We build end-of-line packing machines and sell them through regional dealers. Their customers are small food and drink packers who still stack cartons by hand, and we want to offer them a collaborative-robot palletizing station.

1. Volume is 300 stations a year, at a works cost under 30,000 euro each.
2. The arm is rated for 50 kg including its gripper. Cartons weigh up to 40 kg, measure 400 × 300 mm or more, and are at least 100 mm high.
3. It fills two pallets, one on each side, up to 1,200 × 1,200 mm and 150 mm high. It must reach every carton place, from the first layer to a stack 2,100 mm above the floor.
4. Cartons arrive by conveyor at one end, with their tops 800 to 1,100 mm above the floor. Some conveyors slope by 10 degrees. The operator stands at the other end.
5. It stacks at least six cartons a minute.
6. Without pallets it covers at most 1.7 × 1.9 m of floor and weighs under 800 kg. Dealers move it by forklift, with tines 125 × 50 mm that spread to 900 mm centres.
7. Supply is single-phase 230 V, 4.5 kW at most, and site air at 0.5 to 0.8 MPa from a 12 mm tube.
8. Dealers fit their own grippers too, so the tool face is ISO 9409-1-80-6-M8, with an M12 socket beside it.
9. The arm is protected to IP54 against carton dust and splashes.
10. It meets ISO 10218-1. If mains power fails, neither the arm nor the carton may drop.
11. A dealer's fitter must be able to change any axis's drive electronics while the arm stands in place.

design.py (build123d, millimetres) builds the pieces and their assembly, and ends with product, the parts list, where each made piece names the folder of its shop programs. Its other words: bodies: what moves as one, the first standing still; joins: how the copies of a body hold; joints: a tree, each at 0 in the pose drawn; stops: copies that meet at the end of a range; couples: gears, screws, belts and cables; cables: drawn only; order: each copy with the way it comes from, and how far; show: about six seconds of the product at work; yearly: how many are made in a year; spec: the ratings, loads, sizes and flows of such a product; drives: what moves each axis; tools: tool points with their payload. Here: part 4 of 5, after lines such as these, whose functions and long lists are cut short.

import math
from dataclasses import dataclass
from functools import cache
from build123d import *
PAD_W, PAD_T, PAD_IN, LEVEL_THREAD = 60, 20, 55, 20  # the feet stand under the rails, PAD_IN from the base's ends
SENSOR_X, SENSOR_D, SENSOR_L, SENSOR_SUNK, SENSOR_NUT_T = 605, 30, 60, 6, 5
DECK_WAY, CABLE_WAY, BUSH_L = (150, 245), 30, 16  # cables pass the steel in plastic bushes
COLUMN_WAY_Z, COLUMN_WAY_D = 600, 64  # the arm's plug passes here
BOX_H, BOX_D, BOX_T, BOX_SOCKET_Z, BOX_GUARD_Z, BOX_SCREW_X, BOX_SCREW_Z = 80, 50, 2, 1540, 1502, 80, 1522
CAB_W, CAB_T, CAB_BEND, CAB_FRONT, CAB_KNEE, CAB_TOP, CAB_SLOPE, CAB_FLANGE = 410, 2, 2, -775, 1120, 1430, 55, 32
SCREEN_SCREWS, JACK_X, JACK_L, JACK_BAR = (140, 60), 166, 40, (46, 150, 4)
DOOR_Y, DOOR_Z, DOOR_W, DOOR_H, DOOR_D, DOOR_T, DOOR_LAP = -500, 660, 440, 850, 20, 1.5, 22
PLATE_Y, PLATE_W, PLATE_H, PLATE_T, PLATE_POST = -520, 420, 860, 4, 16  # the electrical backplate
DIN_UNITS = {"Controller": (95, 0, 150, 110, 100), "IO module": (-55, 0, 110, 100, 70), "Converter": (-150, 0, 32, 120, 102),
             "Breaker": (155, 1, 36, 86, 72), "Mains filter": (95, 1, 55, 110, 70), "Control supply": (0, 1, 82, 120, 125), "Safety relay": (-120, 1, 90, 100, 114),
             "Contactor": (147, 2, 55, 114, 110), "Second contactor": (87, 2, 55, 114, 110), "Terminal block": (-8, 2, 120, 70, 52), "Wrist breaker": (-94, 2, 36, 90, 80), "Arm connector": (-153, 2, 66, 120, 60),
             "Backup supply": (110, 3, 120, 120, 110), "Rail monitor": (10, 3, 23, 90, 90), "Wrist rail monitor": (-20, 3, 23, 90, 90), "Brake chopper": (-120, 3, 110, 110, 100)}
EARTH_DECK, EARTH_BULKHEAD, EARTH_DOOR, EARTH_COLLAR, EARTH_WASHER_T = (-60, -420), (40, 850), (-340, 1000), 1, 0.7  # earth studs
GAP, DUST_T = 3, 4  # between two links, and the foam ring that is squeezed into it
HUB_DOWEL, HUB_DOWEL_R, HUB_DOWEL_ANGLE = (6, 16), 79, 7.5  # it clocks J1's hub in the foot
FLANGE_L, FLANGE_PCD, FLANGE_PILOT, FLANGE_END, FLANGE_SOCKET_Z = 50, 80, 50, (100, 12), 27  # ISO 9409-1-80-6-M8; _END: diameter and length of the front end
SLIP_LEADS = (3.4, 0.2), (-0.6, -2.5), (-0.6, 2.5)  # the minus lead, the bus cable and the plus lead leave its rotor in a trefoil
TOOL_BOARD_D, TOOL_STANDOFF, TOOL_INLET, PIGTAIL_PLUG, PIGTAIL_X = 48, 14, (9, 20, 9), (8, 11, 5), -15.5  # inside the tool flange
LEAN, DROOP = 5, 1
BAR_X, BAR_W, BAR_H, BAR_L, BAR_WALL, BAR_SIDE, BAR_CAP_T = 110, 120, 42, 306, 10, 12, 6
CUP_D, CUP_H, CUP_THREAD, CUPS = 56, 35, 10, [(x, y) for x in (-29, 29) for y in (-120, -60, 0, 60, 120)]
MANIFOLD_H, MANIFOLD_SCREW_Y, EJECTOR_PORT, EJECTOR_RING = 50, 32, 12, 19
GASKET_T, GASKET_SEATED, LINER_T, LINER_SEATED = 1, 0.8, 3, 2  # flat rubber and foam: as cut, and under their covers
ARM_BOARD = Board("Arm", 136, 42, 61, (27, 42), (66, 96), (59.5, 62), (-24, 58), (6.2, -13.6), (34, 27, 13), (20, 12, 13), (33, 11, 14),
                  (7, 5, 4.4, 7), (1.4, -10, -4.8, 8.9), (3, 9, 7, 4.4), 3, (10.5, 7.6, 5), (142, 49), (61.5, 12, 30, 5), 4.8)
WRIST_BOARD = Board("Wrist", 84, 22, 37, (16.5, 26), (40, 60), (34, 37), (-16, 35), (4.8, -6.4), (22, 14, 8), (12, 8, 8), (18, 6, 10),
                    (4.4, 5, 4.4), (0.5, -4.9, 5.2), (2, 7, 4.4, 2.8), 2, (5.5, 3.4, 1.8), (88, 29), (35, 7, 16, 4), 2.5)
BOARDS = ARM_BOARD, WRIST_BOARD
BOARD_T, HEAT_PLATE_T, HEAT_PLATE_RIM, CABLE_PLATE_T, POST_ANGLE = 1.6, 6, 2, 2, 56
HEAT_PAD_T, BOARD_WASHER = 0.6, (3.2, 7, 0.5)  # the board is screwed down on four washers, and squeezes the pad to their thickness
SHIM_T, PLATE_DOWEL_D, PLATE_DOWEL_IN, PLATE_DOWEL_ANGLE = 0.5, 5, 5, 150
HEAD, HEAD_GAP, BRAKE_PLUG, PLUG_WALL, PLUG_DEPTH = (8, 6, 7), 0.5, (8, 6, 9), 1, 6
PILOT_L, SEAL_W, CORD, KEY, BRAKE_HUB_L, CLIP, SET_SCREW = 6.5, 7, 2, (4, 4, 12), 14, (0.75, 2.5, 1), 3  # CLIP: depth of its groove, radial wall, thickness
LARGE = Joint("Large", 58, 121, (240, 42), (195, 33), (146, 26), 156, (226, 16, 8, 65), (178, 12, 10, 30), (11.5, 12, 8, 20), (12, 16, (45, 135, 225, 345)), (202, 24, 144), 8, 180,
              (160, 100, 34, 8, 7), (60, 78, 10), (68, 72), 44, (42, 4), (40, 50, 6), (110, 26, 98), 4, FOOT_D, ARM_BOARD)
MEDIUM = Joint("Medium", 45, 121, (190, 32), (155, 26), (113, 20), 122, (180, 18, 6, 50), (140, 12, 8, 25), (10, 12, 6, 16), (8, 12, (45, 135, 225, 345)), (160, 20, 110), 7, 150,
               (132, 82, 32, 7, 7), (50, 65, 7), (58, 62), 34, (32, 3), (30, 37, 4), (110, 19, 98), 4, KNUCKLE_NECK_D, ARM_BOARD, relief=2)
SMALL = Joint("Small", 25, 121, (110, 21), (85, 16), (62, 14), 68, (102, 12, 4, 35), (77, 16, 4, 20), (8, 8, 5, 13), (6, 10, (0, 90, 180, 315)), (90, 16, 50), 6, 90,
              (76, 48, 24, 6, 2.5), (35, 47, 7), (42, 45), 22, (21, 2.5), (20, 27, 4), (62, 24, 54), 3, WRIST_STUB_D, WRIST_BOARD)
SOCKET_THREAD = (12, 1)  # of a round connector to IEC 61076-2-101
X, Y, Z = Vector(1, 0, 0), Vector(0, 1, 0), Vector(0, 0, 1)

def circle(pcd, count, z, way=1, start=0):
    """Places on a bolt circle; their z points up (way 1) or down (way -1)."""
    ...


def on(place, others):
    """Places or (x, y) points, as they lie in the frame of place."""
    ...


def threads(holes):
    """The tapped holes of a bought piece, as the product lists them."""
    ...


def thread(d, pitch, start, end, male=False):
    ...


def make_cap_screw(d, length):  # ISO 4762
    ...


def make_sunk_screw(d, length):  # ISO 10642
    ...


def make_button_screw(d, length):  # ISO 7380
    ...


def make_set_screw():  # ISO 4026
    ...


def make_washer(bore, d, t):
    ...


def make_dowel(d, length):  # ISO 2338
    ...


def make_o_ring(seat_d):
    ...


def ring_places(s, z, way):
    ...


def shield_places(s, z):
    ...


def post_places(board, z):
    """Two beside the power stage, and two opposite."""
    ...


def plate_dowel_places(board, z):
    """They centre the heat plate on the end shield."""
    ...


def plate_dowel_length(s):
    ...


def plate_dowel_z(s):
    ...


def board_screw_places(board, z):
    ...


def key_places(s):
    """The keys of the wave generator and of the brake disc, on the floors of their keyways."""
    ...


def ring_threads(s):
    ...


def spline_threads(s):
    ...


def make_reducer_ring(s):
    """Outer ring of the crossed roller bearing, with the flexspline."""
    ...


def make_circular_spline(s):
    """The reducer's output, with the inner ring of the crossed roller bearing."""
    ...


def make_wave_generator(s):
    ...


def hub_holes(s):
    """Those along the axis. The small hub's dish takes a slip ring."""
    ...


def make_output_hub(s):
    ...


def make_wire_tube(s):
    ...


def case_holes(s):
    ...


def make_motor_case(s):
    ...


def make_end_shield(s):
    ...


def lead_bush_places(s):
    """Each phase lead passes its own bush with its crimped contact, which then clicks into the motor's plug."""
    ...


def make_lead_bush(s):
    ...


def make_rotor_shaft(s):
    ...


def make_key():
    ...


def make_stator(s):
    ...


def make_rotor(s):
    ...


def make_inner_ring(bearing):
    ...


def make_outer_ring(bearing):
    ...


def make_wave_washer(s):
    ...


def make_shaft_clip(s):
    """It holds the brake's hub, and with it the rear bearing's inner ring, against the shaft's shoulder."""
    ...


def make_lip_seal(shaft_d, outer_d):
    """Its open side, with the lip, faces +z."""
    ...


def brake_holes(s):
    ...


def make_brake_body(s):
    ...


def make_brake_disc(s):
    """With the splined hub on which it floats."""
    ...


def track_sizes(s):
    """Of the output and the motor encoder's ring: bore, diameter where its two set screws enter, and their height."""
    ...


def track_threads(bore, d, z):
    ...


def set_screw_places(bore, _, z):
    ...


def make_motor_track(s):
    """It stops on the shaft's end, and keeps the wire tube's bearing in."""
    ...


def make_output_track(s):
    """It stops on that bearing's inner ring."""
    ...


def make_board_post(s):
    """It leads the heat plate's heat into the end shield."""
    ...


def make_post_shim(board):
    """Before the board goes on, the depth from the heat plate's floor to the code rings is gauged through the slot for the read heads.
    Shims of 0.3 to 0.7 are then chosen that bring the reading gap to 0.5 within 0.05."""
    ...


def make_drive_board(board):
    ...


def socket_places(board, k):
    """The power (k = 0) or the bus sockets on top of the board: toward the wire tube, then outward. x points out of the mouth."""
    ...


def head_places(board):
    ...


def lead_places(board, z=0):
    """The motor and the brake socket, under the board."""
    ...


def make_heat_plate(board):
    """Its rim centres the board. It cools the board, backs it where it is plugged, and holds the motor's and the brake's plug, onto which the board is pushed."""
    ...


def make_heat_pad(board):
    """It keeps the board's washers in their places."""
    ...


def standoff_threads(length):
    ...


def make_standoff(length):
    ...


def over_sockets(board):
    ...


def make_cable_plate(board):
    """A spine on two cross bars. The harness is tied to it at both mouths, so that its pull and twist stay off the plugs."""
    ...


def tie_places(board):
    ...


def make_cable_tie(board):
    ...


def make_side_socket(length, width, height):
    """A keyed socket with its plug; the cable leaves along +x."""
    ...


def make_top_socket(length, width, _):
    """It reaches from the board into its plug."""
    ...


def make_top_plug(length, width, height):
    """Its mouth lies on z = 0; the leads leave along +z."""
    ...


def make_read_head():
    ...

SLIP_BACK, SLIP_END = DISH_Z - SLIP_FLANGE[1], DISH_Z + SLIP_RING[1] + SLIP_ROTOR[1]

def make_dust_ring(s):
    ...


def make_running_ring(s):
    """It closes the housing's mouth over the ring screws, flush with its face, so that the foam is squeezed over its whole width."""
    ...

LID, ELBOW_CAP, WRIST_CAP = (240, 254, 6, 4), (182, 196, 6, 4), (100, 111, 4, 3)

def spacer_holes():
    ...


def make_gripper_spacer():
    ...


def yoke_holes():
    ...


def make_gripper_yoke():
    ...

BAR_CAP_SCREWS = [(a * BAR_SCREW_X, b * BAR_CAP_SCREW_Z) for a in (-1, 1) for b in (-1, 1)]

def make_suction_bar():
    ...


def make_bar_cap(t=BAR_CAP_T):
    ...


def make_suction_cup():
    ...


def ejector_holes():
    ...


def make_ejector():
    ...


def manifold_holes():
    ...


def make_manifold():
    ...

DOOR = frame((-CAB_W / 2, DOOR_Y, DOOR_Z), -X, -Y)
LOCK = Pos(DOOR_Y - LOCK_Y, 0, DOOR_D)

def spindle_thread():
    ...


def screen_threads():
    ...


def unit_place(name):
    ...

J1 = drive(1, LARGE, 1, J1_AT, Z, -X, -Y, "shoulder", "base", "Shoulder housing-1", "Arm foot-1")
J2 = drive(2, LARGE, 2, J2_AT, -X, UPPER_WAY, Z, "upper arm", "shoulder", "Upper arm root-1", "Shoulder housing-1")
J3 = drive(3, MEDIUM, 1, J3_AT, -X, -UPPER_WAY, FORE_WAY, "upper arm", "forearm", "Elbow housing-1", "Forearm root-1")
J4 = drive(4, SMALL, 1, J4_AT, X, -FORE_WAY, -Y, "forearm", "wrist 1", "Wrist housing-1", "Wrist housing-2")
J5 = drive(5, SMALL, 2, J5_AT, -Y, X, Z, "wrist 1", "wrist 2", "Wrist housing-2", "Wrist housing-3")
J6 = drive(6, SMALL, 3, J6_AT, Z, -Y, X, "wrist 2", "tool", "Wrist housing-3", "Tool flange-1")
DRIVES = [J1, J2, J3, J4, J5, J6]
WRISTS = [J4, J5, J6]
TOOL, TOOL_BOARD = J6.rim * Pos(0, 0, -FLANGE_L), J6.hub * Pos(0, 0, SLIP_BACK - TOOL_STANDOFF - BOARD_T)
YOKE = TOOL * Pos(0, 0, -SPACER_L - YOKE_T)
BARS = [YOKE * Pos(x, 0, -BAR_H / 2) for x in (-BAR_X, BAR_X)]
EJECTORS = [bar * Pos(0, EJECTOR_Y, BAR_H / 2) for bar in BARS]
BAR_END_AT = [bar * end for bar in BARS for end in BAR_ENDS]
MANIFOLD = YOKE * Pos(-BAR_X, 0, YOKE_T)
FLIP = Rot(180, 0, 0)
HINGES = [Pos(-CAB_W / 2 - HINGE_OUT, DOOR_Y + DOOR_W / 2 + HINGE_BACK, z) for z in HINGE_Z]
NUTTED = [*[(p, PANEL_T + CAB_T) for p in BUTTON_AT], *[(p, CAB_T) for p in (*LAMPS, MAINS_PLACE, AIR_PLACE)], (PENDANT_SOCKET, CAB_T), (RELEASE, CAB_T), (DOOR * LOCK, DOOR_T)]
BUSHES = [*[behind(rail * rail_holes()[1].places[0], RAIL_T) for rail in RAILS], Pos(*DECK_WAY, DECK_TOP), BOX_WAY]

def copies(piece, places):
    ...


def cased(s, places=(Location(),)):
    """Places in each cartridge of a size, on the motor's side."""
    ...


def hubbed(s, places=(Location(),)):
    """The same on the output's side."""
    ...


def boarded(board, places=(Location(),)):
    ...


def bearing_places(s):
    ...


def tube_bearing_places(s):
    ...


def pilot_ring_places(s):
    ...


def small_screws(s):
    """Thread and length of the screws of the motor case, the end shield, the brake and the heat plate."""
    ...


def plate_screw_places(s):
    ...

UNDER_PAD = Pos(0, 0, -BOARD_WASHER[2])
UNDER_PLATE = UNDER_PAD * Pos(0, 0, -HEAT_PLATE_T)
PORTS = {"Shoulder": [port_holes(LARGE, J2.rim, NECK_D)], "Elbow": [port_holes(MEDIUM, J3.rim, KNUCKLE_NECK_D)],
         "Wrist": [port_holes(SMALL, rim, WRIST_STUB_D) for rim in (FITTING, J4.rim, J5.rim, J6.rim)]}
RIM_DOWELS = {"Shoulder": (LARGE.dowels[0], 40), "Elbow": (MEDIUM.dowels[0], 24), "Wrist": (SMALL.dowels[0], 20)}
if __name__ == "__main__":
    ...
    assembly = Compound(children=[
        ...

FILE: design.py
        *copies(make_cap_screw(*small_screws(LARGE)[1]), cased(LARGE, shield_places(LARGE, LARGE.brake_z))),  # Large shield screw
        *copies(make_cap_screw(*small_screws(LARGE)[2]), cased(LARGE, brake_holes(LARGE).seats)),  # Large brake screw
        *copies(make_sunk_screw(*small_screws(LARGE)[3]), cased(LARGE, plate_screw_places(LARGE))),  # Large post screw
        *copies(make_reducer_ring(MEDIUM), cased(MEDIUM)),  # Medium reducer ring
        *copies(make_circular_spline(MEDIUM), hubbed(MEDIUM)),  # Medium circular spline
        *copies(make_wave_generator(MEDIUM), cased(MEDIUM)),  # Medium wave generator
        *copies(make_output_hub(MEDIUM), hubbed(MEDIUM)),  # Medium output hub
        *copies(make_wire_tube(MEDIUM), hubbed(MEDIUM)),  # Medium wire tube
        *copies(make_motor_case(MEDIUM), cased(MEDIUM)),  # Medium motor case
        *copies(make_end_shield(MEDIUM), cased(MEDIUM)),  # Medium end shield
        *copies(make_lead_bush(MEDIUM), cased(MEDIUM, lead_bush_places(MEDIUM))),  # Medium lead bush
        *copies(make_rotor_shaft(MEDIUM), cased(MEDIUM)),  # Medium rotor shaft
        *copies(make_stator(MEDIUM), cased(MEDIUM)),  # Medium stator
        *copies(make_rotor(MEDIUM), cased(MEDIUM)),  # Medium rotor
        *copies(make_inner_ring(MEDIUM.bearing), cased(MEDIUM, bearing_places(MEDIUM))),  # Medium bearing inner
        *copies(make_outer_ring(MEDIUM.bearing), cased(MEDIUM, bearing_places(MEDIUM))),  # Medium bearing outer
        *copies(make_wave_washer(MEDIUM), cased(MEDIUM)),  # Medium wave washer
        *copies(make_shaft_clip(MEDIUM), cased(MEDIUM)),  # Medium shaft clip
        *copies(make_inner_ring(MEDIUM.tube_bearing), cased(MEDIUM, tube_bearing_places(MEDIUM))),  # Medium tube bearing inner
        *copies(make_outer_ring(MEDIUM.tube_bearing), cased(MEDIUM, tube_bearing_places(MEDIUM))),  # Medium tube bearing outer
        *copies(make_lip_seal(MEDIUM.nose_d, MEDIUM.seals[0]), hubbed(MEDIUM, [Pos(0, 0, PILOT_L - SEAL_W)])),  # Medium hub seal
        *copies(make_lip_seal(MEDIUM.land_d, MEDIUM.seals[1]), cased(MEDIUM, [Pos(0, 0, MEDIUM.back - PILOT_L + SEAL_W) * FLIP])),  # Medium motor seal
        *copies(make_o_ring(MEDIUM.pilot_d), cased(MEDIUM, pilot_ring_places(MEDIUM))),  # Medium O-ring
        *copies(make_brake_body(MEDIUM), cased(MEDIUM)),  # Medium brake body
        *copies(make_brake_disc(MEDIUM), cased(MEDIUM)),  # Medium brake disc
        *copies(make_motor_track(MEDIUM), cased(MEDIUM)),  # Medium motor encoder ring
        *copies(make_output_track(MEDIUM), hubbed(MEDIUM)),  # Medium output encoder ring
        *copies(make_board_post(MEDIUM), cased(MEDIUM, post_places(MEDIUM.board, MEDIUM.brake_z))),  # Medium board post
        *copies(make_dowel(PLATE_DOWEL_D, plate_dowel_length(MEDIUM)), cased(MEDIUM, plate_dowel_places(MEDIUM.board, plate_dowel_z(MEDIUM)))),  # Medium plate dowel
        *copies(make_dust_ring(MEDIUM), hubbed(MEDIUM, [Pos(0, 0, -GAP)])),  # Medium dust ring
        *copies(make_running_ring(MEDIUM), cased(MEDIUM)),  # Medium running ring
        *copies(make_cap_screw(*MEDIUM.ring_screws[2:]), cased(MEDIUM, ring_places(MEDIUM, MEDIUM.spline[1], -1))),  # Medium ring screw
        *copies(make_cap_screw(*MEDIUM.hub_screws[2:]), hubbed(MEDIUM, hub_holes(MEDIUM)[0].seats)),  # Medium hub screw
        *copies(make_sunk_screw(*small_screws(MEDIUM)[0]), cased(MEDIUM, case_holes(MEDIUM)[1].seats)),  # Medium case screw
        *copies(make_cap_screw(*small_screws(MEDIUM)[1]), cased(MEDIUM, shield_places(MEDIUM, MEDIUM.brake_z))),  # Medium shield screw
        *copies(make_cap_screw(*small_screws(MEDIUM)[2]), cased(MEDIUM, brake_holes(MEDIUM).seats)),  # Medium brake screw
        *copies(make_sunk_screw(*small_screws(MEDIUM)[3]), cased(MEDIUM, plate_screw_places(MEDIUM))),  # Medium post screw
        *copies(make_reducer_ring(SMALL), cased(SMALL)),  # Small reducer ring
        *copies(make_circular_spline(SMALL), hubbed(SMALL)),  # Small circular spline
        *copies(make_wave_generator(SMALL), cased(SMALL)),  # Small wave generator
        *copies(make_output_hub(SMALL), hubbed(SMALL)),  # Small output hub
        *copies(make_wire_tube(SMALL), hubbed(SMALL)),  # Small wire tube
        *copies(make_motor_case(SMALL), cased(SMALL)),  # Small motor case
        *copies(make_end_shield(SMALL), cased(SMALL)),  # Small end shield
        *copies(make_lead_bush(SMALL), cased(SMALL, lead_bush_places(SMALL))),  # Small lead bush
        *copies(make_rotor_shaft(SMALL), cased(SMALL)),  # Small rotor shaft
        *copies(make_stator(SMALL), cased(SMALL)),  # Small stator
        *copies(make_rotor(SMALL), cased(SMALL)),  # Small rotor
        *copies(make_inner_ring(SMALL.bearing), cased(SMALL, bearing_places(SMALL))),  # Small bearing inner
        *copies(make_outer_ring(SMALL.bearing), cased(SMALL, bearing_places(SMALL))),  # Small bearing outer
        *copies(make_wave_washer(SMALL), cased(SMALL)),  # Small wave washer
        *copies(make_shaft_clip(SMALL), cased(SMALL)),  # Small shaft clip
        *copies(make_inner_ring(SMALL.tube_bearing), cased(SMALL, tube_bearing_places(SMALL))),  # Small tube bearing inner
        *copies(make_outer_ring(SMALL.tube_bearing), cased(SMALL, tube_bearing_places(SMALL))),  # Small tube bearing outer
        *copies(make_lip_seal(SMALL.nose_d, SMALL.seals[0]), hubbed(SMALL, [Pos(0, 0, PILOT_L - SEAL_W)])),  # Small hub seal
        *copies(make_lip_seal(SMALL.land_d, SMALL.seals[1]), cased(SMALL, [Pos(0, 0, SMALL.back - PILOT_L + SEAL_W) * FLIP])),  # Small motor seal
        *copies(make_o_ring(SMALL.pilot_d), cased(SMALL, pilot_ring_places(SMALL))),  # Small O-ring
        *copies(make_brake_body(SMALL), cased(SMALL)),  # Small brake body
        *copies(make_brake_disc(SMALL), cased(SMALL)),  # Small brake disc
        *copies(make_motor_track(SMALL), cased(SMALL)),  # Small motor encoder ring
        *copies(make_output_track(SMALL), hubbed(SMALL)),  # Small output encoder ring
        *copies(make_board_post(SMALL), cased(SMALL, post_places(SMALL.board, SMALL.brake_z))),  # Small board post
        *copies(make_dowel(PLATE_DOWEL_D, plate_dowel_length(SMALL)), cased(SMALL, plate_dowel_places(SMALL.board, plate_dowel_z(SMALL)))),  # Small plate dowel
        *copies(make_dust_ring(SMALL), hubbed(SMALL, [Pos(0, 0, -GAP)])),  # Small dust ring
        *copies(make_running_ring(SMALL), cased(SMALL)),  # Small running ring
        *copies(make_cap_screw(*SMALL.ring_screws[2:]), cased(SMALL, ring_places(SMALL, SMALL.spline[1], -1))),  # Small ring screw
        *copies(make_cap_screw(*SMALL.hub_screws[2:]), hubbed(SMALL, hub_holes(SMALL)[0].seats)),  # Small hub screw
        *copies(make_sunk_screw(*small_screws(SMALL)[0]), cased(SMALL, case_holes(SMALL)[1].seats)),  # Small case screw
        *copies(make_cap_screw(*small_screws(SMALL)[1]), cased(SMALL, shield_places(SMALL, SMALL.brake_z))),  # Small shield screw
        *copies(make_cap_screw(*small_screws(SMALL)[2]), cased(SMALL, brake_holes(SMALL).seats)),  # Small brake screw
        *copies(make_sunk_screw(*small_screws(SMALL)[3]), cased(SMALL, plate_screw_places(SMALL))),  # Small post screw
        *copies(make_drive_board(ARM_BOARD), boarded(ARM_BOARD)),  # Arm drive board
        *copies(make_side_socket(*ARM_BOARD.power), boarded(ARM_BOARD, socket_places(ARM_BOARD, 0))),  # Arm power socket
        *copies(make_side_socket(*ARM_BOARD.bus), boarded(ARM_BOARD, socket_places(ARM_BOARD, 1))),  # Arm bus socket
        *copies(make_top_socket(*ARM_BOARD.motor), boarded(ARM_BOARD, lead_places(ARM_BOARD)[:1])),  # Arm motor socket
        *copies(make_top_plug(*ARM_BOARD.motor), boarded(ARM_BOARD, on(UNDER_PAD, lead_places(ARM_BOARD)[:1]))),  # Arm motor plug
        *copies(make_heat_plate(ARM_BOARD), boarded(ARM_BOARD, [UNDER_PLATE])),  # Arm heat plate
        *copies(make_post_shim(ARM_BOARD), boarded(ARM_BOARD, on(UNDER_PLATE, post_places(ARM_BOARD, -SHIM_T)))),  # Arm post shim
        *copies(make_heat_pad(ARM_BOARD), boarded(ARM_BOARD, [UNDER_PAD])),  # Arm heat pad
        *copies(make_standoff(ARM_BOARD.power[2]), boarded(ARM_BOARD, board_screw_places(ARM_BOARD, BOARD_T))),  # Arm standoff
        *copies(make_cable_plate(ARM_BOARD), boarded(ARM_BOARD, [over_sockets(ARM_BOARD)])),  # Arm cable plate
        *copies(make_cable_tie(ARM_BOARD), boarded(ARM_BOARD, tie_places(ARM_BOARD))),  # Arm cable tie
        *copies(make_drive_board(WRIST_BOARD), boarded(WRIST_BOARD)),  # Wrist drive board
        *copies(make_side_socket(*WRIST_BOARD.power), boarded(WRIST_BOARD, socket_places(WRIST_BOARD, 0))),  # Wrist power socket
        *copies(make_side_socket(*WRIST_BOARD.bus), boarded(WRIST_BOARD, socket_places(WRIST_BOARD, 1))),  # Wrist bus socket
        *copies(make_top_socket(*WRIST_BOARD.motor), boarded(WRIST_BOARD, lead_places(WRIST_BOARD)[:1])),  # Wrist motor socket
        *copies(make_top_plug(*WRIST_BOARD.motor), boarded(WRIST_BOARD, on(UNDER_PAD, lead_places(WRIST_BOARD)[:1]))),  # Wrist motor plug
        *copies(make_heat_plate(WRIST_BOARD), boarded(WRIST_BOARD, [UNDER_PLATE])),  # Wrist heat plate
        *copies(make_post_shim(WRIST_BOARD), boarded(WRIST_BOARD, on(UNDER_PLATE, post_places(WRIST_BOARD, -SHIM_T)))),  # Wrist post shim
        *copies(make_heat_pad(WRIST_BOARD), boarded(WRIST_BOARD, [UNDER_PAD])),  # Wrist heat pad
        *copies(make_standoff(WRIST_BOARD.power[2]), boarded(WRIST_BOARD, board_screw_places(WRIST_BOARD, BOARD_T))),  # Wrist standoff
        *copies(make_cable_plate(WRIST_BOARD), boarded(WRIST_BOARD, [over_sockets(WRIST_BOARD)])),  # Wrist cable plate
        *copies(make_cable_tie(WRIST_BOARD), boarded(WRIST_BOARD, tie_places(WRIST_BOARD))),  # Wrist cable tie
        *copies(make_key(), [j.case * p for j in DRIVES for p in key_places(j.size)]),  # Shaft key
        *copies(make_set_screw(), [side * p for j in DRIVES for side, ring in zip((j.hub, j.case), track_sizes(j.size)) for p in set_screw_places(*ring)]),  # Ring set screw
        *copies(make_read_head(), [p for board in BOARDS for p in boarded(board, head_places(board))]),  # Encoder head
        *copies(make_top_socket(*BRAKE_PLUG), [p for board in BOARDS for p in boarded(board, lead_places(board)[1:])]),  # Brake socket
        *copies(make_top_plug(*BRAKE_PLUG), [p for board in BOARDS for p in boarded(board, on(UNDER_PAD, lead_places(board)[1:]))]),  # Brake plug
        *copies(make_washer(*BOARD_WASHER), [p for board in BOARDS for p in boarded(board, on(UNDER_PAD, board_screw_places(board, 0)))]),  # Board washer
        *copies(make_cap_screw(3, 6), [p for board in BOARDS for p in boarded(board, on(over_sockets(board), board_screw_places(board, CABLE_PLATE_T)))]),  # Board screw
        TOOL * make_gripper_spacer(),  # Gripper spacer-1
        TOOL * circle(FLANGE_PCD, 1, -6, 1, 30)[0] * make_dowel(8, 16),  # Tool dowel-1
        *copies(make_cap_screw(8, 30), on(TOOL, spacer_holes()[0].seats) + on(YOKE, yoke_holes()[0].places)),  # Spacer screw
        YOKE * make_gripper_yoke(),  # Gripper yoke-1
        *copies(make_suction_bar(), BARS),  # Suction bar
        *copies(make_cap_screw(6, 25), on(YOKE, yoke_holes()[1].places)),  # Bar screw
        *copies(make_bar_cap(GASKET_T), BAR_END_AT),  # Bar gasket
        *copies(make_bar_cap(), [end * Pos(0, 0, GASKET_SEATED) for end in BAR_END_AT]),  # Bar cap
        *copies(make_button_screw(4, 16), [p for end in BAR_END_AT for p in on(end * Pos(0, 0, GASKET_SEATED + BAR_CAP_T), BAR_CAP_SCREWS)]),  # Bar cap screw
        *copies(make_suction_cup(), [p for bar in BARS for p in on(bar * Pos(0, 0, -BAR_H / 2), CUPS)]),  # Suction cup
        *copies(make_o_ring(EJECTOR_RING), [p * Pos(0, 0, 0.375 * CORD) for p in EJECTORS]),  # Ejector O-ring
        *copies(make_ejector(), EJECTORS),  # Ejector
        MANIFOLD * make_manifold(),  # Air manifold-1
        *copies(make_cap_screw(5, 20), [p for ejector in EJECTORS for p in on(ejector, ejector_holes().places)] + on(MANIFOLD, manifold_holes().places)),  # Ejector screw
    ])


# ---- The product's lists
def nth(piece, k=1, count=1):
    """Names of the k-th set of count copies of a piece."""
    return [f"{piece}-{(k - 1) * count + i + 1}" for i in range(count)]


def every(piece, count):
    return nth(piece, 1, count)


def own(j, part, count=1):
    """The copies of a part of that cartridge."""
    if part == "output hub" and j.size is LARGE:
        return ["Base hub-1" if j is J1 else "Large output hub-1"]
    if part[0].isupper() and part != "O-ring":
        return nth(part, j.number, count)
    if part in BOARD_PARTS:
        return nth(f"{j.size.board.name} {part}", (j.number - 1) % 3 + 1, count)
    return nth(f"{j.size.name} {part}", j.copy, count)


def one(j, part):
    return own(j, part)[0]


BOARD_PARTS = "drive board", "power socket", "bus socket", "motor socket", "motor plug", "heat plate", "post shim", "heat pad", "standoff", "cable plate", "cable tie"
RIMS = {"fitting": ("Wrist", 1), J2: ("Shoulder", 1), J3: ("Elbow", 1), J4: ("Wrist", 2), J5: ("Wrist", 3), J6: ("Wrist", 4)}


def rim_fasteners(j):
    """The screws and the dowels at a rim: their names, with their places."""
    rim, k = RIMS[j]
    return [(nth(f"{rim} rim {kind}", k, len(holes.places)), holes.places) for kind, holes in zip(("screw", "dowel"), PORTS[rim][k - 1])]


def rim_names(j):
    return [name for names, _ in rim_fasteners(j) for name in names] if j in RIMS else []


def axis(place, way=Z):
    """A direction of that frame."""
    return (place * Pos(way)).position - place.position


def made(material, finish, name):
    return {"folder": name.lower().replace(" ", "_"), "material": material, "finish": finish}


def bought(name, finish, grams, material="steel", **more):
    return {"bought": name, "finish": finish, "material": material, "grams": grams, **more}


def standard(kind, d, length):
    """The flat and the round heads show outside, and are bright."""
    return {"bought": f"{kind} M{d}x{length}", **({} if kind == CAP else {"finish": "zinc steel"})}


def barrel(d, length):
    return [thread(d, 1.5, (0, 0, 0), (0, 0, -length), male=True)]


def nut(d, height):
    return [thread(d, 1.5, (0, 0, 0), (0, 0, height))]


BLACK, WHITE, SILVER, BARE = "black paint", "white paint", "#aeb2b8 paint", "aluminium"
S235, DC01, A5052, A6061, A7075, A356, NBR = "mild steel S235", "steel DC01", "aluminium 5052-H32", "aluminium 6061-T6", "aluminium 7075-T6", "aluminium A356", "rubber NBR"
MADE = [(S235, BLACK, ["Deck", "Side rail", "End plate", "Fork pocket", "Cross beam", "Foot pad", "Anchor bracket", "Wing shell", "Wing root plate", "Wing end plate", "Pallet stop", "Column tube", "Column sole", "Column cap", "Gusset"]),
        (DC01, BLACK, ["Junction box", "Column cover"]),
        (DC01, WHITE, ["Front skin", "Rear skin", "Left wall", "Right wall", "Bulkhead", "Service cover", "Door"]),
        ("galvanised steel DX51D", "zinc steel", ["Screen clamp", "Backplate", "Pendant holder"]),
        (A5052, BLACK, ["Console panel"]), (A5052, SILVER, ["Root cover"]),
        (A356, SILVER, ["Shoulder housing", "Upper arm root", "Elbow housing", "Forearm root", "Wrist housing"]),  # the foundry treats them to T6 before they are machined
        (A6061, SILVER, ["Arm foot", "Shoulder lid", "Elbow cap", "Elbow cover", "Wrist cap", "Forearm tube", "Forearm fitting"]),
        (A6061, BLACK, ["Upper arm tube", "Bar cap"]),
        (A6061, BARE, ["Gripper spacer", "Gripper yoke"] + [f"{s.name} {part}" for s in (LARGE, MEDIUM, SMALL) for part in ("motor case", "end shield", "wire tube")]),
        (A7075, BARE, ["Tool flange", "Base hub"] + [f"{s.name} output hub" for s in (LARGE, MEDIUM, SMALL)]),
        ("aluminium 6063-T6", BARE, ["Suction bar"]),
        ("alloy steel 42CrMo4", "steel", [f"{s.name} rotor shaft" for s in (LARGE, MEDIUM, SMALL)]),
        (NBR, "black rubber", ["Elbow gasket", "Bar gasket"]),
        ("foam", "black rubber", ["Root liner"] + [f"{s.name} dust ring" for s in (LARGE, MEDIUM, SMALL)]),  # closed-cell EPDM; the rings have a PTFE film on the face that rubs
        ("PA6-GF30", "black plastic", ["Upper hose clamp", "Forearm hose clamp"]),
        ("FR4", "green plastic", ["Arm drive board", "Wrist drive board", "Tool board"]),
        (A6061, BARE, [f"{s.name} board post" for s in (LARGE, MEDIUM, SMALL)] + [f"{board.name} heat plate" for board in BOARDS]),
        (A5052, BARE, [f"{board.name} {part}" for part in ("cable plate", "post shim") for board in BOARDS]),
        ("stainless steel 304", "stainless steel", [f"{s.name} running ring" for s in (LARGE, MEDIUM, SMALL)]),
        ("silicone", "grey rubber", [f"{board.name} heat pad" for board in BOARDS])]  # ceramic-filled, 3 W/m K
CAP, SUNK, BUTTON = "ISO4762", "ISO10642", "ISO7380"
SCREWS = {"Bracket screw": (CAP, 10, 20), "Wing screw": (CAP, 10, 16), "Column bolt": (CAP, 16, 40), "Box screw": (BUTTON, 5, 60), "Air unit screw": (CAP, 5, 12), "Cabinet screw": (BUTTON, 8, 16),
          "Sheet screw": (BUTTON, 5, 10), "Screen screw": (CAP, 4, 12), "Plate screw": (CAP, 6, 12), "Unit screw": (BUTTON, 4, 6), "Foot bolt": (CAP, 12, 50), "Root cover screw": (BUTTON, 4, 10),
          "Cap screw": (CAP, 4, 12), "Elbow cover screw": (SUNK, 4, 12), "Tube screw": (BUTTON, 6, 12), "Clamp screw": (CAP, 5, 16), "Wrist cap screw": (CAP, 3, 10), "Foot screw": (CAP, 10, 60),
          "Shoulder rim screw": (SUNK, 8, 40), "Elbow rim screw": (SUNK, 6, 25), "Wrist rim screw": (SUNK, 5, 20), "Board screw": (CAP, 3, 6), "Spacer screw": (CAP, 8, 30), "Bar screw": (CAP, 6, 25),
          "Bar cap screw": (BUTTON, 4, 16), "Ejector screw": (CAP, 5, 20), "Lock screw": (BUTTON, 4, 10), "Column cover screw": (BUTTON, 5, 10), "Socket screw": (BUTTON, 3, 10),
          "Slip ring screw": (CAP, 3, 8), "Tool board screw": (CAP, 3, 6)}
# Motor: rated and peak N m, watts, rated and peak A. Brake: N m. Joint: rated and peak N m, degrees a second.
# The joint gives motor x ratio x 0.8, within the reducer's limits for average and for repeated peak torque.
# At 0.17 N m/A and 2985 rpm the main axes' motors make 43.5 V between two leads; at 0.135 N m/A and 3750 rpm the wrists' make 43 V.
RATINGS = {LARGE: ((16, 23, 5000, 94, 135), 25, (1540, 2230, 148)), MEDIUM: ((8, 11, 2500, 47, 65), 10, (770, 1070, 148)), SMALL: ((1.75, 2.3, 690, 13, 17), 3.2, (140, 217, 186))}
# Grams of reducer ring, circular spline, wave generator, stator, rotor, brake, rotor bearing and tube bearing
GRAMS = {LARGE: (5200, 5600, 2000, 3400, 1100, 1400, 104, 23), MEDIUM: (2500, 2700, 1000, 2250, 700, 950, 52, 8), SMALL: (520, 540, 200, 520, 110, 340, 29, 6)}


def bearing_name(series, seals, sizes):
    return f"ball bearing {series}{sizes[0] // 5:02d}-{seals} {sizes[0]}x{sizes[1]}x{sizes[2]}"


def cartridge_pieces(s):
    (torque, peak, watts, amps, peak_amps), hold, _ = RATINGS[s]
    ring, spline, wave, stator, rotor, brake_grams, bearing_grams, tube_bearing_grams = GRAMS[s]
    reducer = f"strain wave reducer SHG-{s.gear}-{s.ratio - 1}, hollow, with crossed roller bearing"
    motor = f"frameless servo motor {s.motor[0]} x {s.motor[2]}, 48 V {watts} W, {torque} N m at {amps} A rated, {peak} N m at {peak_amps} A peak"
    bearing, tube_bearing = bearing_name(68, "2RS", s.bearing), bearing_name(67, "ZZ", s.tube_bearing)
    output_threads, motor_threads = [threads(track_threads(*sizes)) for sizes in track_sizes(s)]
    brake = f"spring-applied brake 48 V 12 W, {hold} N m, disc on a splined hub"
    parts = {"reducer ring": bought(reducer, "steel", ring, threads=threads(ring_threads(s))),
             "circular spline": bought(reducer, "steel", spline, threads=threads(spline_threads(s))),
             "wave generator": bought(reducer, "steel", wave),
             "stator": bought(motor, "copper", stator),
             "rotor": bought(motor, "blackened steel", rotor),
             "bearing inner": bought(bearing, "steel", bearing_grams / 2), "bearing outer": bought(bearing, "steel", bearing_grams / 2),
             "tube bearing inner": bought(tube_bearing, "steel", tube_bearing_grams / 2), "tube bearing outer": bought(tube_bearing, "steel", tube_bearing_grams / 2),
             "shaft clip": bought(f"flat-wire snap ring for a shaft of {s.land_d}", "steel", s.land_d / 16, "spring steel", flexible=True),
             "wave washer": bought(f"wave washer for a {s.bearing[1]} bearing bore, 3 free, fitted at 1", "blackened steel", bearing_grams / 12, "spring steel", flexible=True),
             "hub seal": bought(f"shaft seal NBR {s.nose_d}x{s.seals[0]}x{SEAL_W}", "black rubber", 12, NBR),
             "motor seal": bought(f"shaft seal NBR {s.land_d}x{s.seals[1]}x{SEAL_W}", "black rubber", 14, NBR),
             "lead bush": bought(f"cable bush for a hole of {s.lead_way:g}", "white plastic", 0.3, "PA6"),
             "O-ring": {"bought": f"ORING {s.pilot_d - 3}x{CORD}"},
             "brake body": bought(brake, "blackened steel", 0.85 * brake_grams), "brake disc": bought(brake, "steel", 0.15 * brake_grams),
             "motor encoder ring": bought(f"magnetic code ring {s.board.rings[1]} on a set-screw hub", "blackened steel", s.board.rings[1], "aluminium", threads=motor_threads),
             "output encoder ring": bought(f"magnetic code ring {s.board.rings[0]} on a set-screw hub", "blackened steel", s.board.rings[0] / 2, "aluminium", threads=output_threads),
             "ring screw": standard(CAP, *s.ring_screws[2:]), "hub screw": standard(CAP, *s.hub_screws[2:]),
             "case screw": standard(SUNK, *small_screws(s)[0]), "shield screw": standard(CAP, *small_screws(s)[1]), "brake screw": standard(CAP, *small_screws(s)[2]),
             "post screw": standard(SUNK, *small_screws(s)[3]), "plate dowel": {"bought": f"ISO2338 {PLATE_DOWEL_D}x{plate_dowel_length(s)}"}}
    return {f"{s.name} {part}": entry for part, entry in parts.items()}


GREY, DARK = "light grey plastic", "black plastic"
SMALL_BARREL = [thread(*SOCKET_THREAD, (0, 0, 0), (0, 0, -10), male=True)]
HINGE, CAM_LOCK, LAMP, SWITCH = "weld-on hinge 14 x 80", "quarter-turn cam lock 22, square key", "signal lamp 50, LED 24 V 2 W", "isolator switch 2-pole 32 A 230 V"
PIECES = {
    **{name: made(material, finish, name) for material, finish, names in MADE for name in names},
    **{name: standard(*size) for name, size in SCREWS.items()},
    **cartridge_pieces(LARGE), **cartridge_pieces(MEDIUM), **cartridge_pieces(SMALL),
    "Levelling foot": bought("levelling foot M20, sole 80", "zinc steel", 520, threads=[thread(LEVEL_THREAD, 2.5, (0, 0, 22), (0, 0, 85), male=True)]),
    "Foot lock nut": {"bought": "ISO4035 M20"},
    "Pallet sensor": bought("photoelectric sensor M30x1.5, 24 V 1 W", "nickel", 140, "brass", threads=barrel(SENSOR_D, SENSOR_L)),
    "Blanking plug": bought("blanking plug M30x1.5", DARK, 12, "PA6", threads=barrel(SENSOR_D, 12)),
    "Sensor nut": bought("weld nut M30x1.5", BLACK, 16, threads=nut(SENSOR_D, SENSOR_NUT_T)),
    "Sensor lock nut": bought("lock nut M30x1.5", "nickel", 16, "brass", threads=nut(SENSOR_D, SENSOR_NUT_T)),
    "Bracket washer": {"bought": "ISO7089 M10"}, "Foot washer": {"bought": "ISO7089 M10"}, "Board washer": {"bought": "ISO7089 M3"},
    "Signal socket": bought("round panel socket 12-pole 24 V, square flange 44", "nickel", 90, "brass"), "Socket nut": {"bought": "ISO4032 M3"},
    "Guard socket": bought("panel socket 5-pole 24 V 4 A, thread M12x1", "blackened steel", 14, "brass", threads=SMALL_BARREL),
    "Guard socket nut": bought("panel nut M12x1", "nickel", 2, "brass", threads=[thread(*SOCKET_THREAD, (0, 0, 0), (0, 0, 3))]),
    "Air set": bought("air service unit G3/8: shut-off valve, filter regulator 0.8 MPa, pressure switch 24 V", GREY, 900, "aluminium"),
    "Air valve": bought("solenoid valve 3/2 G3/8, two coils, stays as set without power, 24 V 3 W", GREY, 420, "aluminium"),
    "Grommet": bought("cable grommet 80 x 90", "black rubber", 20, "rubber EPDM"),
    "Cable bush": bought(f"cable bush for a hole of {CABLE_WAY}", DARK, 4, "PA6"), "Harness bush": bought(f"cable bush for a hole of {COLUMN_WAY_D}", DARK, 9, "PA6"),
    "Box spacer": bought(f"spacer sleeve 10 x {BOX_D - BOX_T} for M5", "zinc steel", 20),
    "Clinch nut": {"bought": "CLINCH M5"},
    "Hinge pin": bought(HINGE, WHITE, 60), "Hinge sleeve": bought(HINGE, WHITE, 45),
    "Lock body": bought(CAM_LOCK, "chrome", 45, "zinc", threads=barrel(22, DOOR_D + CAB_T)), "Lock spindle": bought(CAM_LOCK, "chrome", 18, "zinc", threads=threads(spindle_thread())),
    "Lock cam": bought("cam 44 x 3 for a quarter-turn lock", "zinc steel", 22),
    "Touch screen": bought("touch screen 15 inch, 24 V 20 W", "#101014 plastic", 2600, "glass", threads=threads(screen_threads())),
    "Stop legend": bought("emergency stop legend disc 58", "yellow plastic", 3, "ABS"),
    "Stop button": bought("emergency stop button 22 mm, two break contacts 24 V", "red plastic", 70, "PA6", threads=barrel(22, 20)),
    "Push button": bought("push button 22 mm, one make contact 24 V", "stainless steel", 45, "stainless steel", threads=barrel(22, 20)),
    "Reset button": bought("push button 22 mm, black, one make contact 24 V", DARK, 30, "PA6", threads=barrel(22, 20)),
    "Mode selector": bought("key switch 22 mm, black, automatic and teach, two changeover contacts 24 V, key comes out in both", DARK, 60, "PA6", threads=barrel(22, 20)),
    "Release button": bought("push button 22 mm, blue, hold to run, two make contacts 48 V 3 A", "blue plastic", 35, "PA6", threads=barrel(22, 20)),
    "Pendant socket": bought("round panel socket and plug 17-pole 24 V, thread M22x1.5", "nickel", 90, "brass", threads=barrel(22, 14)),
    "Lamp base": bought(LAMP, DARK, 40, "ABS", threads=barrel(22, 20)), "Lamp dome": bought(LAMP, "white plastic", 15, "PC"),
    "Mains gland": bought("cable gland M22x1.5 with strain relief", GREY, 15, "PA6", threads=barrel(22, 12)),
    "Air inlet": bought("bulkhead push-in fitting M22x1.5 for 12 mm tube", "nickel", 45, "brass", threads=barrel(22, 12)),
    "Panel nut": bought("panel nut M22x1.5", "nickel", 7, "brass", threads=nut(22, 4)),
    "Hose gland": bought("conduit gland M44x1.5 for 36 mm hose", DARK, 35, "PA6", threads=barrel(44, 12)),
    "Hose gland nut": bought("lock nut M44x1.5", DARK, 8, "PA6", threads=nut(44, 6)),
    "Isolator handle": bought(f"handle of {SWITCH}", "#c8501e plastic", 60, "PA6", threads=barrel(22, 14)),
    "Isolator switch": bought(SWITCH, DARK, 200, "PA6", threads=[thread(22, 1.5, (0, 0, 0), (0, 0, -14))]),
    "Filter fan": bought("filter fan 204 x 204, 24 V 8 W", DARK, 700, "ABS"),
    "Fan stud": {"bought": "STUD M4x12"}, "Fan nut": {"bought": "ISO4032 M4"}, "Plate post": {"bought": f"STANDOFF M6x{PLATE_POST}"},
    "Earth stud": bought("weld stud M6x12", "copper", 3, threads=[thread(6, 1, (0, 0, EARTH_COLLAR), (0, 0, 12), male=True)]), "Earth nut": {"bought": "ISO4032 M6"},
    "Earth washer": bought("toothed lock washer DIN 6797 A 6.4", "zinc steel", 0.3, "spring steel"),
    "Jack screw": {"bought": f"ISO4017 M4x{JACK_L}"}, "Jack nut": {"bought": "ISO4032 M4"},
    "DIN rail": bought("DIN rail TS 35 x 7.5", "zinc steel", 130),
    "Breaker": bought("circuit breaker 2-pole C25 230 V, with rail clip", GREY, 240, "PA6"),
    "Contactor": bought("safety contactor 2-pole 125 A 60 V DC with mirror contact, coil 24 V, with rail clip", GREY, 1100, "PA6"),
    "Safety relay": bought("configurable safety relay PL d, 24 V 10 W: eight two-channel inputs, monitored reset, speed monitor on CAN FD, instant and delayed contacts 48 V 3 A, with rail clip", "yellow plastic", 600, "PA6"),
    "Rail monitor": bought("undervoltage relay for 48 V DC, drops out under 40 V in 10 ms, two make contacts 48 V 3 A, with rail clip", GREY, 130, "PA6"),
    "Control supply": bought("power supply 230 V to 24 V 480 W, with rail clip", BARE, 1500, "aluminium"),
    "Terminal block": bought("terminal blocks for 48 V with fuse 100 A, for 24 V with six fuses 4 A and one of 10 A for the converter, and for earth, with rail clip", GREY, 550, "PA6"),
    "Controller": bought("robot controller 24 V 40 W with EtherCAT and CAN FD ports, with rail clip", "dark grey paint", 1500, "aluminium"),
    "IO module": bought("EtherCAT module, 16 inputs and 16 outputs 24 V, with rail clip", GREY, 300, "PA6"),
    "Brake chopper": bought("brake chopper 48 V, two channels of 150 A, cuts in at 54 V, with rail clip", "dark grey paint", 1300, "aluminium"),
    "Wrist breaker": bought("electronic circuit breaker 48 V DC 50 A, conducts both ways, with rail clip", GREY, 200, "PA6"),
    "Backup supply": bought("DC UPS 24 V 20 A with lead battery 3.4 Ah, with rail clip", BARE, 3300, "aluminium"),
    "Converter": bought("DC converter 24 V to 48 V 120 W, with rail clip", BARE, 500, "aluminium"),
    "Drive supply": bought("power supply 230 V to 48 V 2200 W, with current limit, remote start and fan", BARE, 3800, "aluminium"),
    "Mains filter": bought("mains filter 230 V 25 A, with rail clip", "zinc steel", 700),
    "Brake resistor": bought("brake resistor 0.4 ohm 600 W, 8 kW for 2 s, with thermal cut-out", BARE, 1300, "aluminium"),
    "Teach pendant": bought("teach pendant 10 inch, 24 V 12 W, with stop button and three-position enabling switch, each on two channels, and 5 m of cable", "dark grey plastic", 1400, "ABS"),

    "Foot dowel": {"bought": "ISO2338 10x28"}, "Hub dowel": {"bought": f"ISO2338 {HUB_DOWEL[0]}x{HUB_DOWEL[1]}"}, "Tool dowel": {"bought": "ISO2338 8x16"}, "Clamp nut": {"bought": "ISO4032 M5"},
    **{f"{name} O-ring": {"bought": f"ORING {cap[0] - 3}x{CORD}"} for name, cap in (("Lid", LID), ("Elbow", ELBOW_CAP), ("Wrist", WRIST_CAP))},
    "Ejector O-ring": {"bought": f"ORING {EJECTOR_RING - 3}x{CORD}"},
    **{f"{rim} rim dowel": bought(f"pull dowel ISO 8735 {d}x{length} m6, hardened", "steel", round(d * d * length / 180)) for rim, (d, length) in RIM_DOWELS.items()},
    "Tool socket": bought("panel socket 5-pole 48 V 4 A, thread M12x1, with leads of 0.34 mm2", "nickel", 14, "brass", threads=SMALL_BARREL),
    "Tool board inlet": bought("keyed upright socket and plug, 2 poles 30 A for 6 mm2 and 6 signal poles", "yellow plastic", 4, "PA6"),
    "Tool board outlet": bought("keyed socket and latched plug, 5-pole 4 A, 2 mm", "white plastic", 1, "PA6"),
    "Tool standoff": bought(f"hexagon standoff M3 x {TOOL_STANDOFF}, male and female", "brass", 2.3, "brass", threads=standoff_threads(TOOL_STANDOFF)),
    "Slip ring": bought("capsule slip ring 15.5 x 60 with flange and leads, 56 gold ways joined to 2 poles 48 V 40 A and 6 signal poles 2 A", "dark grey plastic", 45, "PA6"),
    "Arm connector": bought("socket with rail clip, and bayonet plug with cable clamp: 3 poles 120 A, 300 A for 2 s, and 6 signal poles", GREY, 650, "PA6"),
    "Arm power socket": bought("keyed socket and latched plug, 3-pole 120 A, 300 A for 2 s, crimp contacts to 16 mm2", "yellow plastic", 28, "PA6"),
    "Wrist power socket": bought("keyed socket and latched plug, 2-pole 60 A, crimp contacts for 6 mm2", "yellow plastic", 7, "PA6"),
    "Arm bus socket": bought("keyed socket and latched plug, 6-pole 5 A, 3 mm", "white plastic", 3, "PA6"), "Wrist bus socket": bought("keyed socket and latched plug, 6-pole 3 A, 2 mm", "white plastic", 1, "PA6"),
    "Arm motor socket": bought("keyed blind-mate socket, 3-pole 140 A", "yellow plastic", 10, "PA6"), "Arm motor plug": bought("keyed blind-mate plug, 3-pole 140 A, with floating crimp contacts", "yellow plastic", 14, "PA6"),
    "Wrist motor socket": bought("keyed blind-mate socket, 3-pole 20 A", "yellow plastic", 1, "PA6"), "Wrist motor plug": bought("keyed blind-mate plug, 3-pole 20 A, with floating crimp contacts", "yellow plastic", 2, "PA6"),
    "Brake socket": bought("keyed blind-mate socket, 2-pole, 2 mm", "white plastic", 0.3, "PA6"), "Brake plug": bought("keyed blind-mate plug, 2-pole, 2 mm", "white plastic", 0.5, "PA6"),
    **{f"{board.name} standoff": bought(f"hexagon standoff M3 x {board.power[2]}, male and female", "brass", board.power[2] / 6, "brass", threads=standoff_threads(board.power[2])) for board in BOARDS},
    **{f"{board.name} cable tie": bought(f"cable tie {board.tie_w} wide, heat-stabilised", DARK, board.tie_w / 8, "PA6", flexible=True) for board in BOARDS},
    "Encoder head": bought("magnetic absolute encoder read head with non-volatile turn counter, SPI, 3.3 V", DARK, 1, "PA6"),
    "Ring set screw": {"bought": f"ISO4026 M{SET_SCREW}x{SET_SCREW}"},
    "Shaft key": bought("parallel key DIN 6885 A 4x4x12", "steel", 1.4),
    "Suction cup": bought("bellows suction cup 56 with check valve and sealing ring, thread M10", "#2f56b0 rubber", 30, "silicone", threads=[thread(CUP_THREAD, 1.5, (0, 0, 0), (0, 0, BAR_WALL), male=True)]),
    "Ejector": bought("multi-stage vacuum ejector 200 l/min with silencer, non-return valve, vacuum switch, air-saving valve open without power and blow-off valve shut without power, 24 V 2 W", "white plastic", 330, "PA6"),
    "Air manifold": bought("conduit end fitting 36 with two-way air distributor", DARK, 110, "PA6"),
}


def arm_bodies():
    bodies = {"base": [],
              "shoulder": ["Shoulder housing-1", "Shoulder lid-1", "Lid O-ring-1", *nth("Cap screw", 1, 6)],
              "upper arm": ["Upper arm root-1", "Root liner-1", "Root cover-1", *every("Root cover screw", 8), "Upper arm tube-1", *nth("Tube screw", 1, 8), *every("Upper hose clamp", 2),
                            *nth("Clamp screw", 1, 2), *nth("Clamp nut", 1, 2), "Elbow housing-1", "Elbow cap-1", "Elbow O-ring-1", *nth("Cap screw", 2, 6)],
              "forearm": ["Forearm root-1", "Elbow gasket-1", "Elbow cover-1", *every("Elbow cover screw", 4), "Forearm tube-1", *nth("Tube screw", 2, 8), *every("Forearm hose clamp", 2),
                          *nth("Clamp screw", 2, 2), *nth("Clamp nut", 2, 2), "Forearm fitting-1", *rim_names("fitting")],
              "wrist 1": [], "wrist 2": [],
              "tool": ["Tool flange-1", "Tool socket-1", *every("Tool standoff", 3), "Tool board-1", "Tool board inlet-1", "Tool board outlet-1", *every("Tool board screw", 3),
                       "Tool dowel-1", "Gripper spacer-1", *every("Spacer screw", 12), "Gripper yoke-1", *every("Suction bar", 2), *every("Bar screw", 8), *every("Bar gasket", 4),
                       *every("Bar cap", 4), *every("Bar cap screw", 16), *every("Suction cup", 2 * len(CUPS)), *every("Ejector O-ring", 2), *every("Ejector", 2), "Air manifold-1", *every("Ejector screw", 6)],
              "door": ["Door-1", *every("Hinge sleeve", 2), "Lock body-1", f"Panel nut-{len(NUTTED)}", "Earth stud-3", "Earth washer-3", "Earth nut-3"], "lock": ["Lock spindle-1", "Lock cam-1", "Lock screw-1"]}
    for j in WRISTS:
        bodies[j.case_body] += [j.housing, *nth("Wrist cap", j.copy), *nth("Wrist O-ring", j.copy), *nth("Wrist cap screw", j.copy, 4)]
        bodies[j.hub_body] += [*nth("Slip ring", j.copy), *nth("Slip ring screw", j.copy, 3) * (j is not J6)]
    for j in DRIVES:
        s, (hub_ring, case_ring), set_screws = j.size, own(j, "O-ring", 2), own(j, "Ring set screw", 4)
        with_case = {"reducer ring": 1, "motor case": 1, "end shield": 1, "lead bush": 3, "stator": 1, "bearing outer": 2, "wave washer": 1, "motor seal": 1, "brake body": 1, "board post": 4, "ring screw": s.ring_screws[1], "case screw": 2,
                     "shield screw": 4, "brake screw": 3, "post screw": 4, "heat plate": 1, "heat pad": 1, "motor plug": 1, "Brake plug": 1, "drive board": 1, "power socket": 2, "bus socket": 2, "motor socket": 1, "Brake socket": 1,
                     "Encoder head": 2, "running ring": 1, "plate dowel": 2, "post shim": 4, "Board washer": 4, "standoff": 4, "cable plate": 1, "cable tie": 2, "Board screw": 4}
        with_hub = {"circular spline": 1, "output hub": 1, "wire tube": 1, "tube bearing inner": 1, "hub seal": 1, "output encoder ring": 1, "dust ring": 1, "hub screw": s.hub_screws[1]}
        with_rotor = {"rotor shaft": 1, "rotor": 1, "wave generator": 1, "bearing inner": 2, "tube bearing outer": 1, "brake disc": 1, "shaft clip": 1, "motor encoder ring": 1, "Shaft key": 2}
        bodies[j.case_body] += [case_ring, *(name for part, count in with_case.items() for name in own(j, part, count))]
        bodies[j.hub_body] += [hub_ring, *rim_names(j), *set_screws[:2], *(name for part, count in with_hub.items() for name in own(j, part, count))]
        bodies[f"J{j.number} rotor"] = [*set_screws[2:], *(name for part, count in with_rotor.items() for name in own(j, part, count))]
    return bodies


def joined(how, host, *others):
    return [[other, host, how] for other in others]


def rim_joins(j, rim, hub):
    dowels, _ = rim_fasteners(j)[1]
    return [*joined("press", hub, *dowels), *joined("glue", rim, *dowels)]


def cartridge_joins(j):
    shaft, board = one(j, "rotor shaft"), one(j, "drive board")
    return [*joined("press", shaft, *own(j, "bearing inner", 2), one(j, "wave generator")), *joined("glue", shaft, one(j, "rotor")),
            *joined("glue", one(j, "motor case"), one(j, "stator")), *joined("press", one(j, "motor case"), one(j, "motor seal")),
            *joined("press", one(j, "output hub"), one(j, "hub seal")), *joined("glue", one(j, "wire tube"), one(j, "output hub")),
            *joined("press", one(j, "end shield"), *own(j, "plate dowel", 2)), *joined("glue", j.housing, one(j, "running ring")),
            *joined("glue", j.mate, one(j, "dust ring")), *joined("glue", one(j, "end shield"), *own(j, "lead bush", 3)),
            *joined("glue", one(j, "heat plate"), one(j, "motor plug"), one(j, "Brake plug")), *joined("tie", one(j, "cable plate"), *own(j, "cable tie", 2)),
            *joined("solder", board, *own(j, "power socket", 2), *own(j, "bus socket", 2), one(j, "motor socket"), one(j, "Brake socket"), *own(j, "Encoder head", 2))]


SECOND_COPIES = {"Second contactor": "Contactor-2", "Wrist rail monitor": "Rail monitor-2"}
DIN_COPIES = {name: SECOND_COPIES.get(name, f"{name}-1") for name in DIN_UNITS}
# Welds are MAG fillets; the cabinet's corner seams are TIG welded and dressed, and the earth studs are stud welded.
# Every screw of base, column, arm and gripper is set with threadlocker. The wire tubes and the arm tubes are bonded in centring jigs.
# Once a rim's screws are tight, its dowels are pressed into the hub and bedded in the rim with a gap-filling retaining compound; warmed, they draw out. The running rings lie in a peelable sealant.
JOINS = [*joined("weld", "Deck-1", *every("Side rail", 2), *every("End plate", 2), *every("Cross beam", 2)),
         *[join for rail in every("Side rail", 2) for join in joined("weld", rail, *every("End plate", 2), *every("Fork pocket", 2), *every("Cross beam", 2))],
         *[[pad, f"Side rail-{k % 2 + 1}", "weld"] for k, pad in enumerate(every("Foot pad", 4))],
         *[join for k in (1, 2) for join in joined("weld", f"Wing shell-{k}", f"Wing root plate-{k}", f"Wing end plate-{k}", f"Sensor nut-{k + 2}")],
         *[join for k in (1, 2) for join in joined("weld", f"Pallet stop-{k}", f"Wing shell-{k}", f"Wing root plate-{k}", f"Wing end plate-{k}", f"Sensor nut-{k}")],
         *joined("weld", "Column tube-1", "Column sole-1", "Column cap-1", *every("Gusset", 4)), *joined("weld", "Column sole-1", *every("Gusset", 4)),
         *[join for wall in ("Left wall-1", "Right wall-1") for join in joined("weld", wall, "Front skin-1", "Rear skin-1", "Bulkhead-1")],
         *joined("weld", "Left wall-1", *every("Hinge pin", 2)), *joined("weld", "Door-1", *every("Hinge sleeve", 2)),
         *[[stud, host, "weld"] for stud, host in zip(every("Earth stud", 3), ("Deck-1", "Bulkhead-1", "Door-1"))], ["Root liner-1", "Root cover-1", "glue"],
         *joined("press", "Rear skin-1", *every("Clinch nut", 6)), *joined("press", "Bulkhead-1", *nth("Clinch nut", 2, 8)), *joined("snap", "Bulkhead-1", "Grommet-1"),
         *[[bush, host, "glue"] for bush, host in zip(every("Cable bush", len(BUSHES)), [*every("Side rail", 2), "Deck-1", "Column tube-1"])], ["Harness bush-1", "Column tube-1", "glue"],
         *joined("press", "Front skin-1", *every("Fan stud", 4)), *joined("press", "Right wall-1", *every("Plate post", 4), *nth("Clinch nut", 4, 2)),
         *[[DIN_COPIES[name], f"DIN rail-{row + 1}", "snap"] for name, (_, row, *_) in DIN_UNITS.items()],
         ["Teach pendant-1", "Pendant holder-1", "rests"], *joined("press", "Column cap-1", *every("Foot dowel", 2)), ["Tool dowel-1", "Tool flange-1", "press"],
         ["Hub dowel-1", "Base hub-1", "press"], *joined("solder", "Tool board-1", "Tool board inlet-1", "Tool board outlet-1"),
         *joined("glue", "Upper arm tube-1", "Upper arm root-1", "Elbow housing-1"), *joined("glue", "Forearm tube-1", "Forearm root-1", "Forearm fitting-1"),
         *joined("clamp", "Upper arm tube-1", *every("Upper hose clamp", 2)), *joined("clamp", "Forearm tube-1", *every("Forearm hose clamp", 2)),
         *rim_joins("fitting", J4.housing, "Forearm fitting-1"), *[join for j in DRIVES[1:] for join in rim_joins(j, j.mate, one(j, "output hub"))],
         *[join for j in DRIVES for join in cartridge_joins(j)]]

# Each axis: direction, travel to either side of its zero, and its angle as drawn. Within these ranges the controller keeps the gripper clear of the arm, and the arm of the cabinet.
# It holds the cups within the working radius of 1700. Level, they reach in to 631 at every height and out to 1674 on the first layer.
# The pallets stand on floor marks, 90 off the base's sides: the cartons' middles lie from 635 to 1535 beside J1, and the farthest is 1600 away.
AXES = {J1: (Z, 360, 0), J2: (-X, 125, -LEAN), J3: (-X, 160, 90 + LEAN + DROOP), J4: (-X, 180, -DROOP), J5: (Y, 360, 0), J6: (Z, 360, 0)}
CHAIN = ["base", "shoulder", "upper arm", "forearm", "wrist 1", "wrist 2", "tool"]
JOINTS = [*[{"name": f"J{j.number}", "type": "hinge", "on": CHAIN[j.number - 1], "moves": CHAIN[j.number], "at": j.case.position, "axis": way, "range": [-travel - drawn, travel - drawn]} for j, (way, travel, drawn) in AXES.items()],
          *[{"name": f"J{j.number} rotor", "type": "hinge", "on": j.case_body, "moves": f"J{j.number} rotor", "at": (j.case * Pos(0, 0, j.size.stack_z)).position, "axis": axis(j.case)} for j in DRIVES],
          {"name": "door", "type": "hinge", "on": "base", "moves": "door", "at": HINGES[0].position, "axis": -Z, "range": [0, 180], "after": {"lock": 90}, "holds_by": "hand"},
          {"name": "lock", "type": "hinge", "on": "door", "moves": "lock", "at": (DOOR * LOCK).position, "axis": -X, "range": [0, 90], "holds_by": ["Lock spindle-1", "Lock body-1"]}]
COUPLES = [{"follows": f"J{j.number} rotor", "drive": f"J{j.number}", "ratio": j.size.ratio * round(way.dot(axis(j.case))) * (1 if j.hub_body == CHAIN[j.number] else -1),
            "between": [one(j, "wave generator"), one(j, "circular spline")], "unit": True} for j, (way, _, _) in AXES.items()]


# ---- Cables
def route(d, finish, *corners):
    """A cable through (body, point) corners, each rounded at three and a bit diameters."""
    ways = [(b - a).normalized() for (_, a), (_, b) in zip(corners, corners[1:])]
    through = [[*corners[0], ways[0]]]
    for (body, point), before, after in zip(corners[1:], ways, ways[1:]):
        reach = 3.1 * d * math.tan(math.radians(before.get_angle(after)) / 2)
        for stop, way in ((point - before * reach, before), (point + after * reach, after)):
            if (stop - through[-1][1]).length > 0.5:
                through.append([body, stop, way])
    if (corners[-1][1] - through[-1][1]).length < 0.5:
        through.pop()
    return {"d": d, "finish": finish, "through": [*through, [*corners[-1], ways[-1]]]}


def spots(body, place, *points):
    return [(body, (place * Pos(*p)).position) for p in points]


def socket_z(j, k):
    """Height of a lead where it leaves its plug, against the cable plate."""
    board = j.size.board
    return j.size.board_z + BOARD_T + board.power[2] - board.cables[k] / 2


def inner_socket(j, k):
    return spots(j.case_body, j.case, (j.size.board.mouths[0], j.size.board.lanes[k], socket_z(j, k)))


def through_tube(j, k, mate):
    """From the inner socket down the wire tube to the hub's dish; mate is the frame in which it goes on, untied as far as the next board."""
    s, y = j.size, j.size.board.lanes[k]
    start = axis(j.case, Y)
    twist = start.get_signed_angle(axis(mate, Y), axis(j.case))
    along = [(j.case_body if i < 2 else j.hub_body, (j.case * Rot(0, 0, twist * i / 3) * Pos(0, y, (s.track_z - 30) * (3 - i) / 3)).position) for i in range(4)]
    return inner_socket(j, k) + spots(j.case_body, j.case, (0, y, socket_z(j, k))) + along


def to_slip_ring(j, k):
    """The lead of a slip ring's rotor. Its contacts click into their plugs once it is threaded."""
    return inner_socket(j, k) + spots(j.case_body, j.case, (*SLIP_LEADS[k], socket_z(j, k)), (*SLIP_LEADS[k], SLIP_END))


def round_board(j, k, z, wider=0):
    """From the outer socket through its tie and round the board's edge, down to z."""
    board, y = j.size.board, j.size.board.lanes[k]
    x = board.mouths[1] + board.tie_w + 3.2 * max(board.cables) + wider
    return spots(j.case_body, j.case, (board.mouths[1], y, socket_z(j, k)), (x, y, socket_z(j, k)), (x, y, z))


def terminal(name, across=0, up=0):
    """A point on the front of a unit on the backplate."""
    return (unit_place(name) * Pos(across, up, DIN_UNITS[name][-1])).position
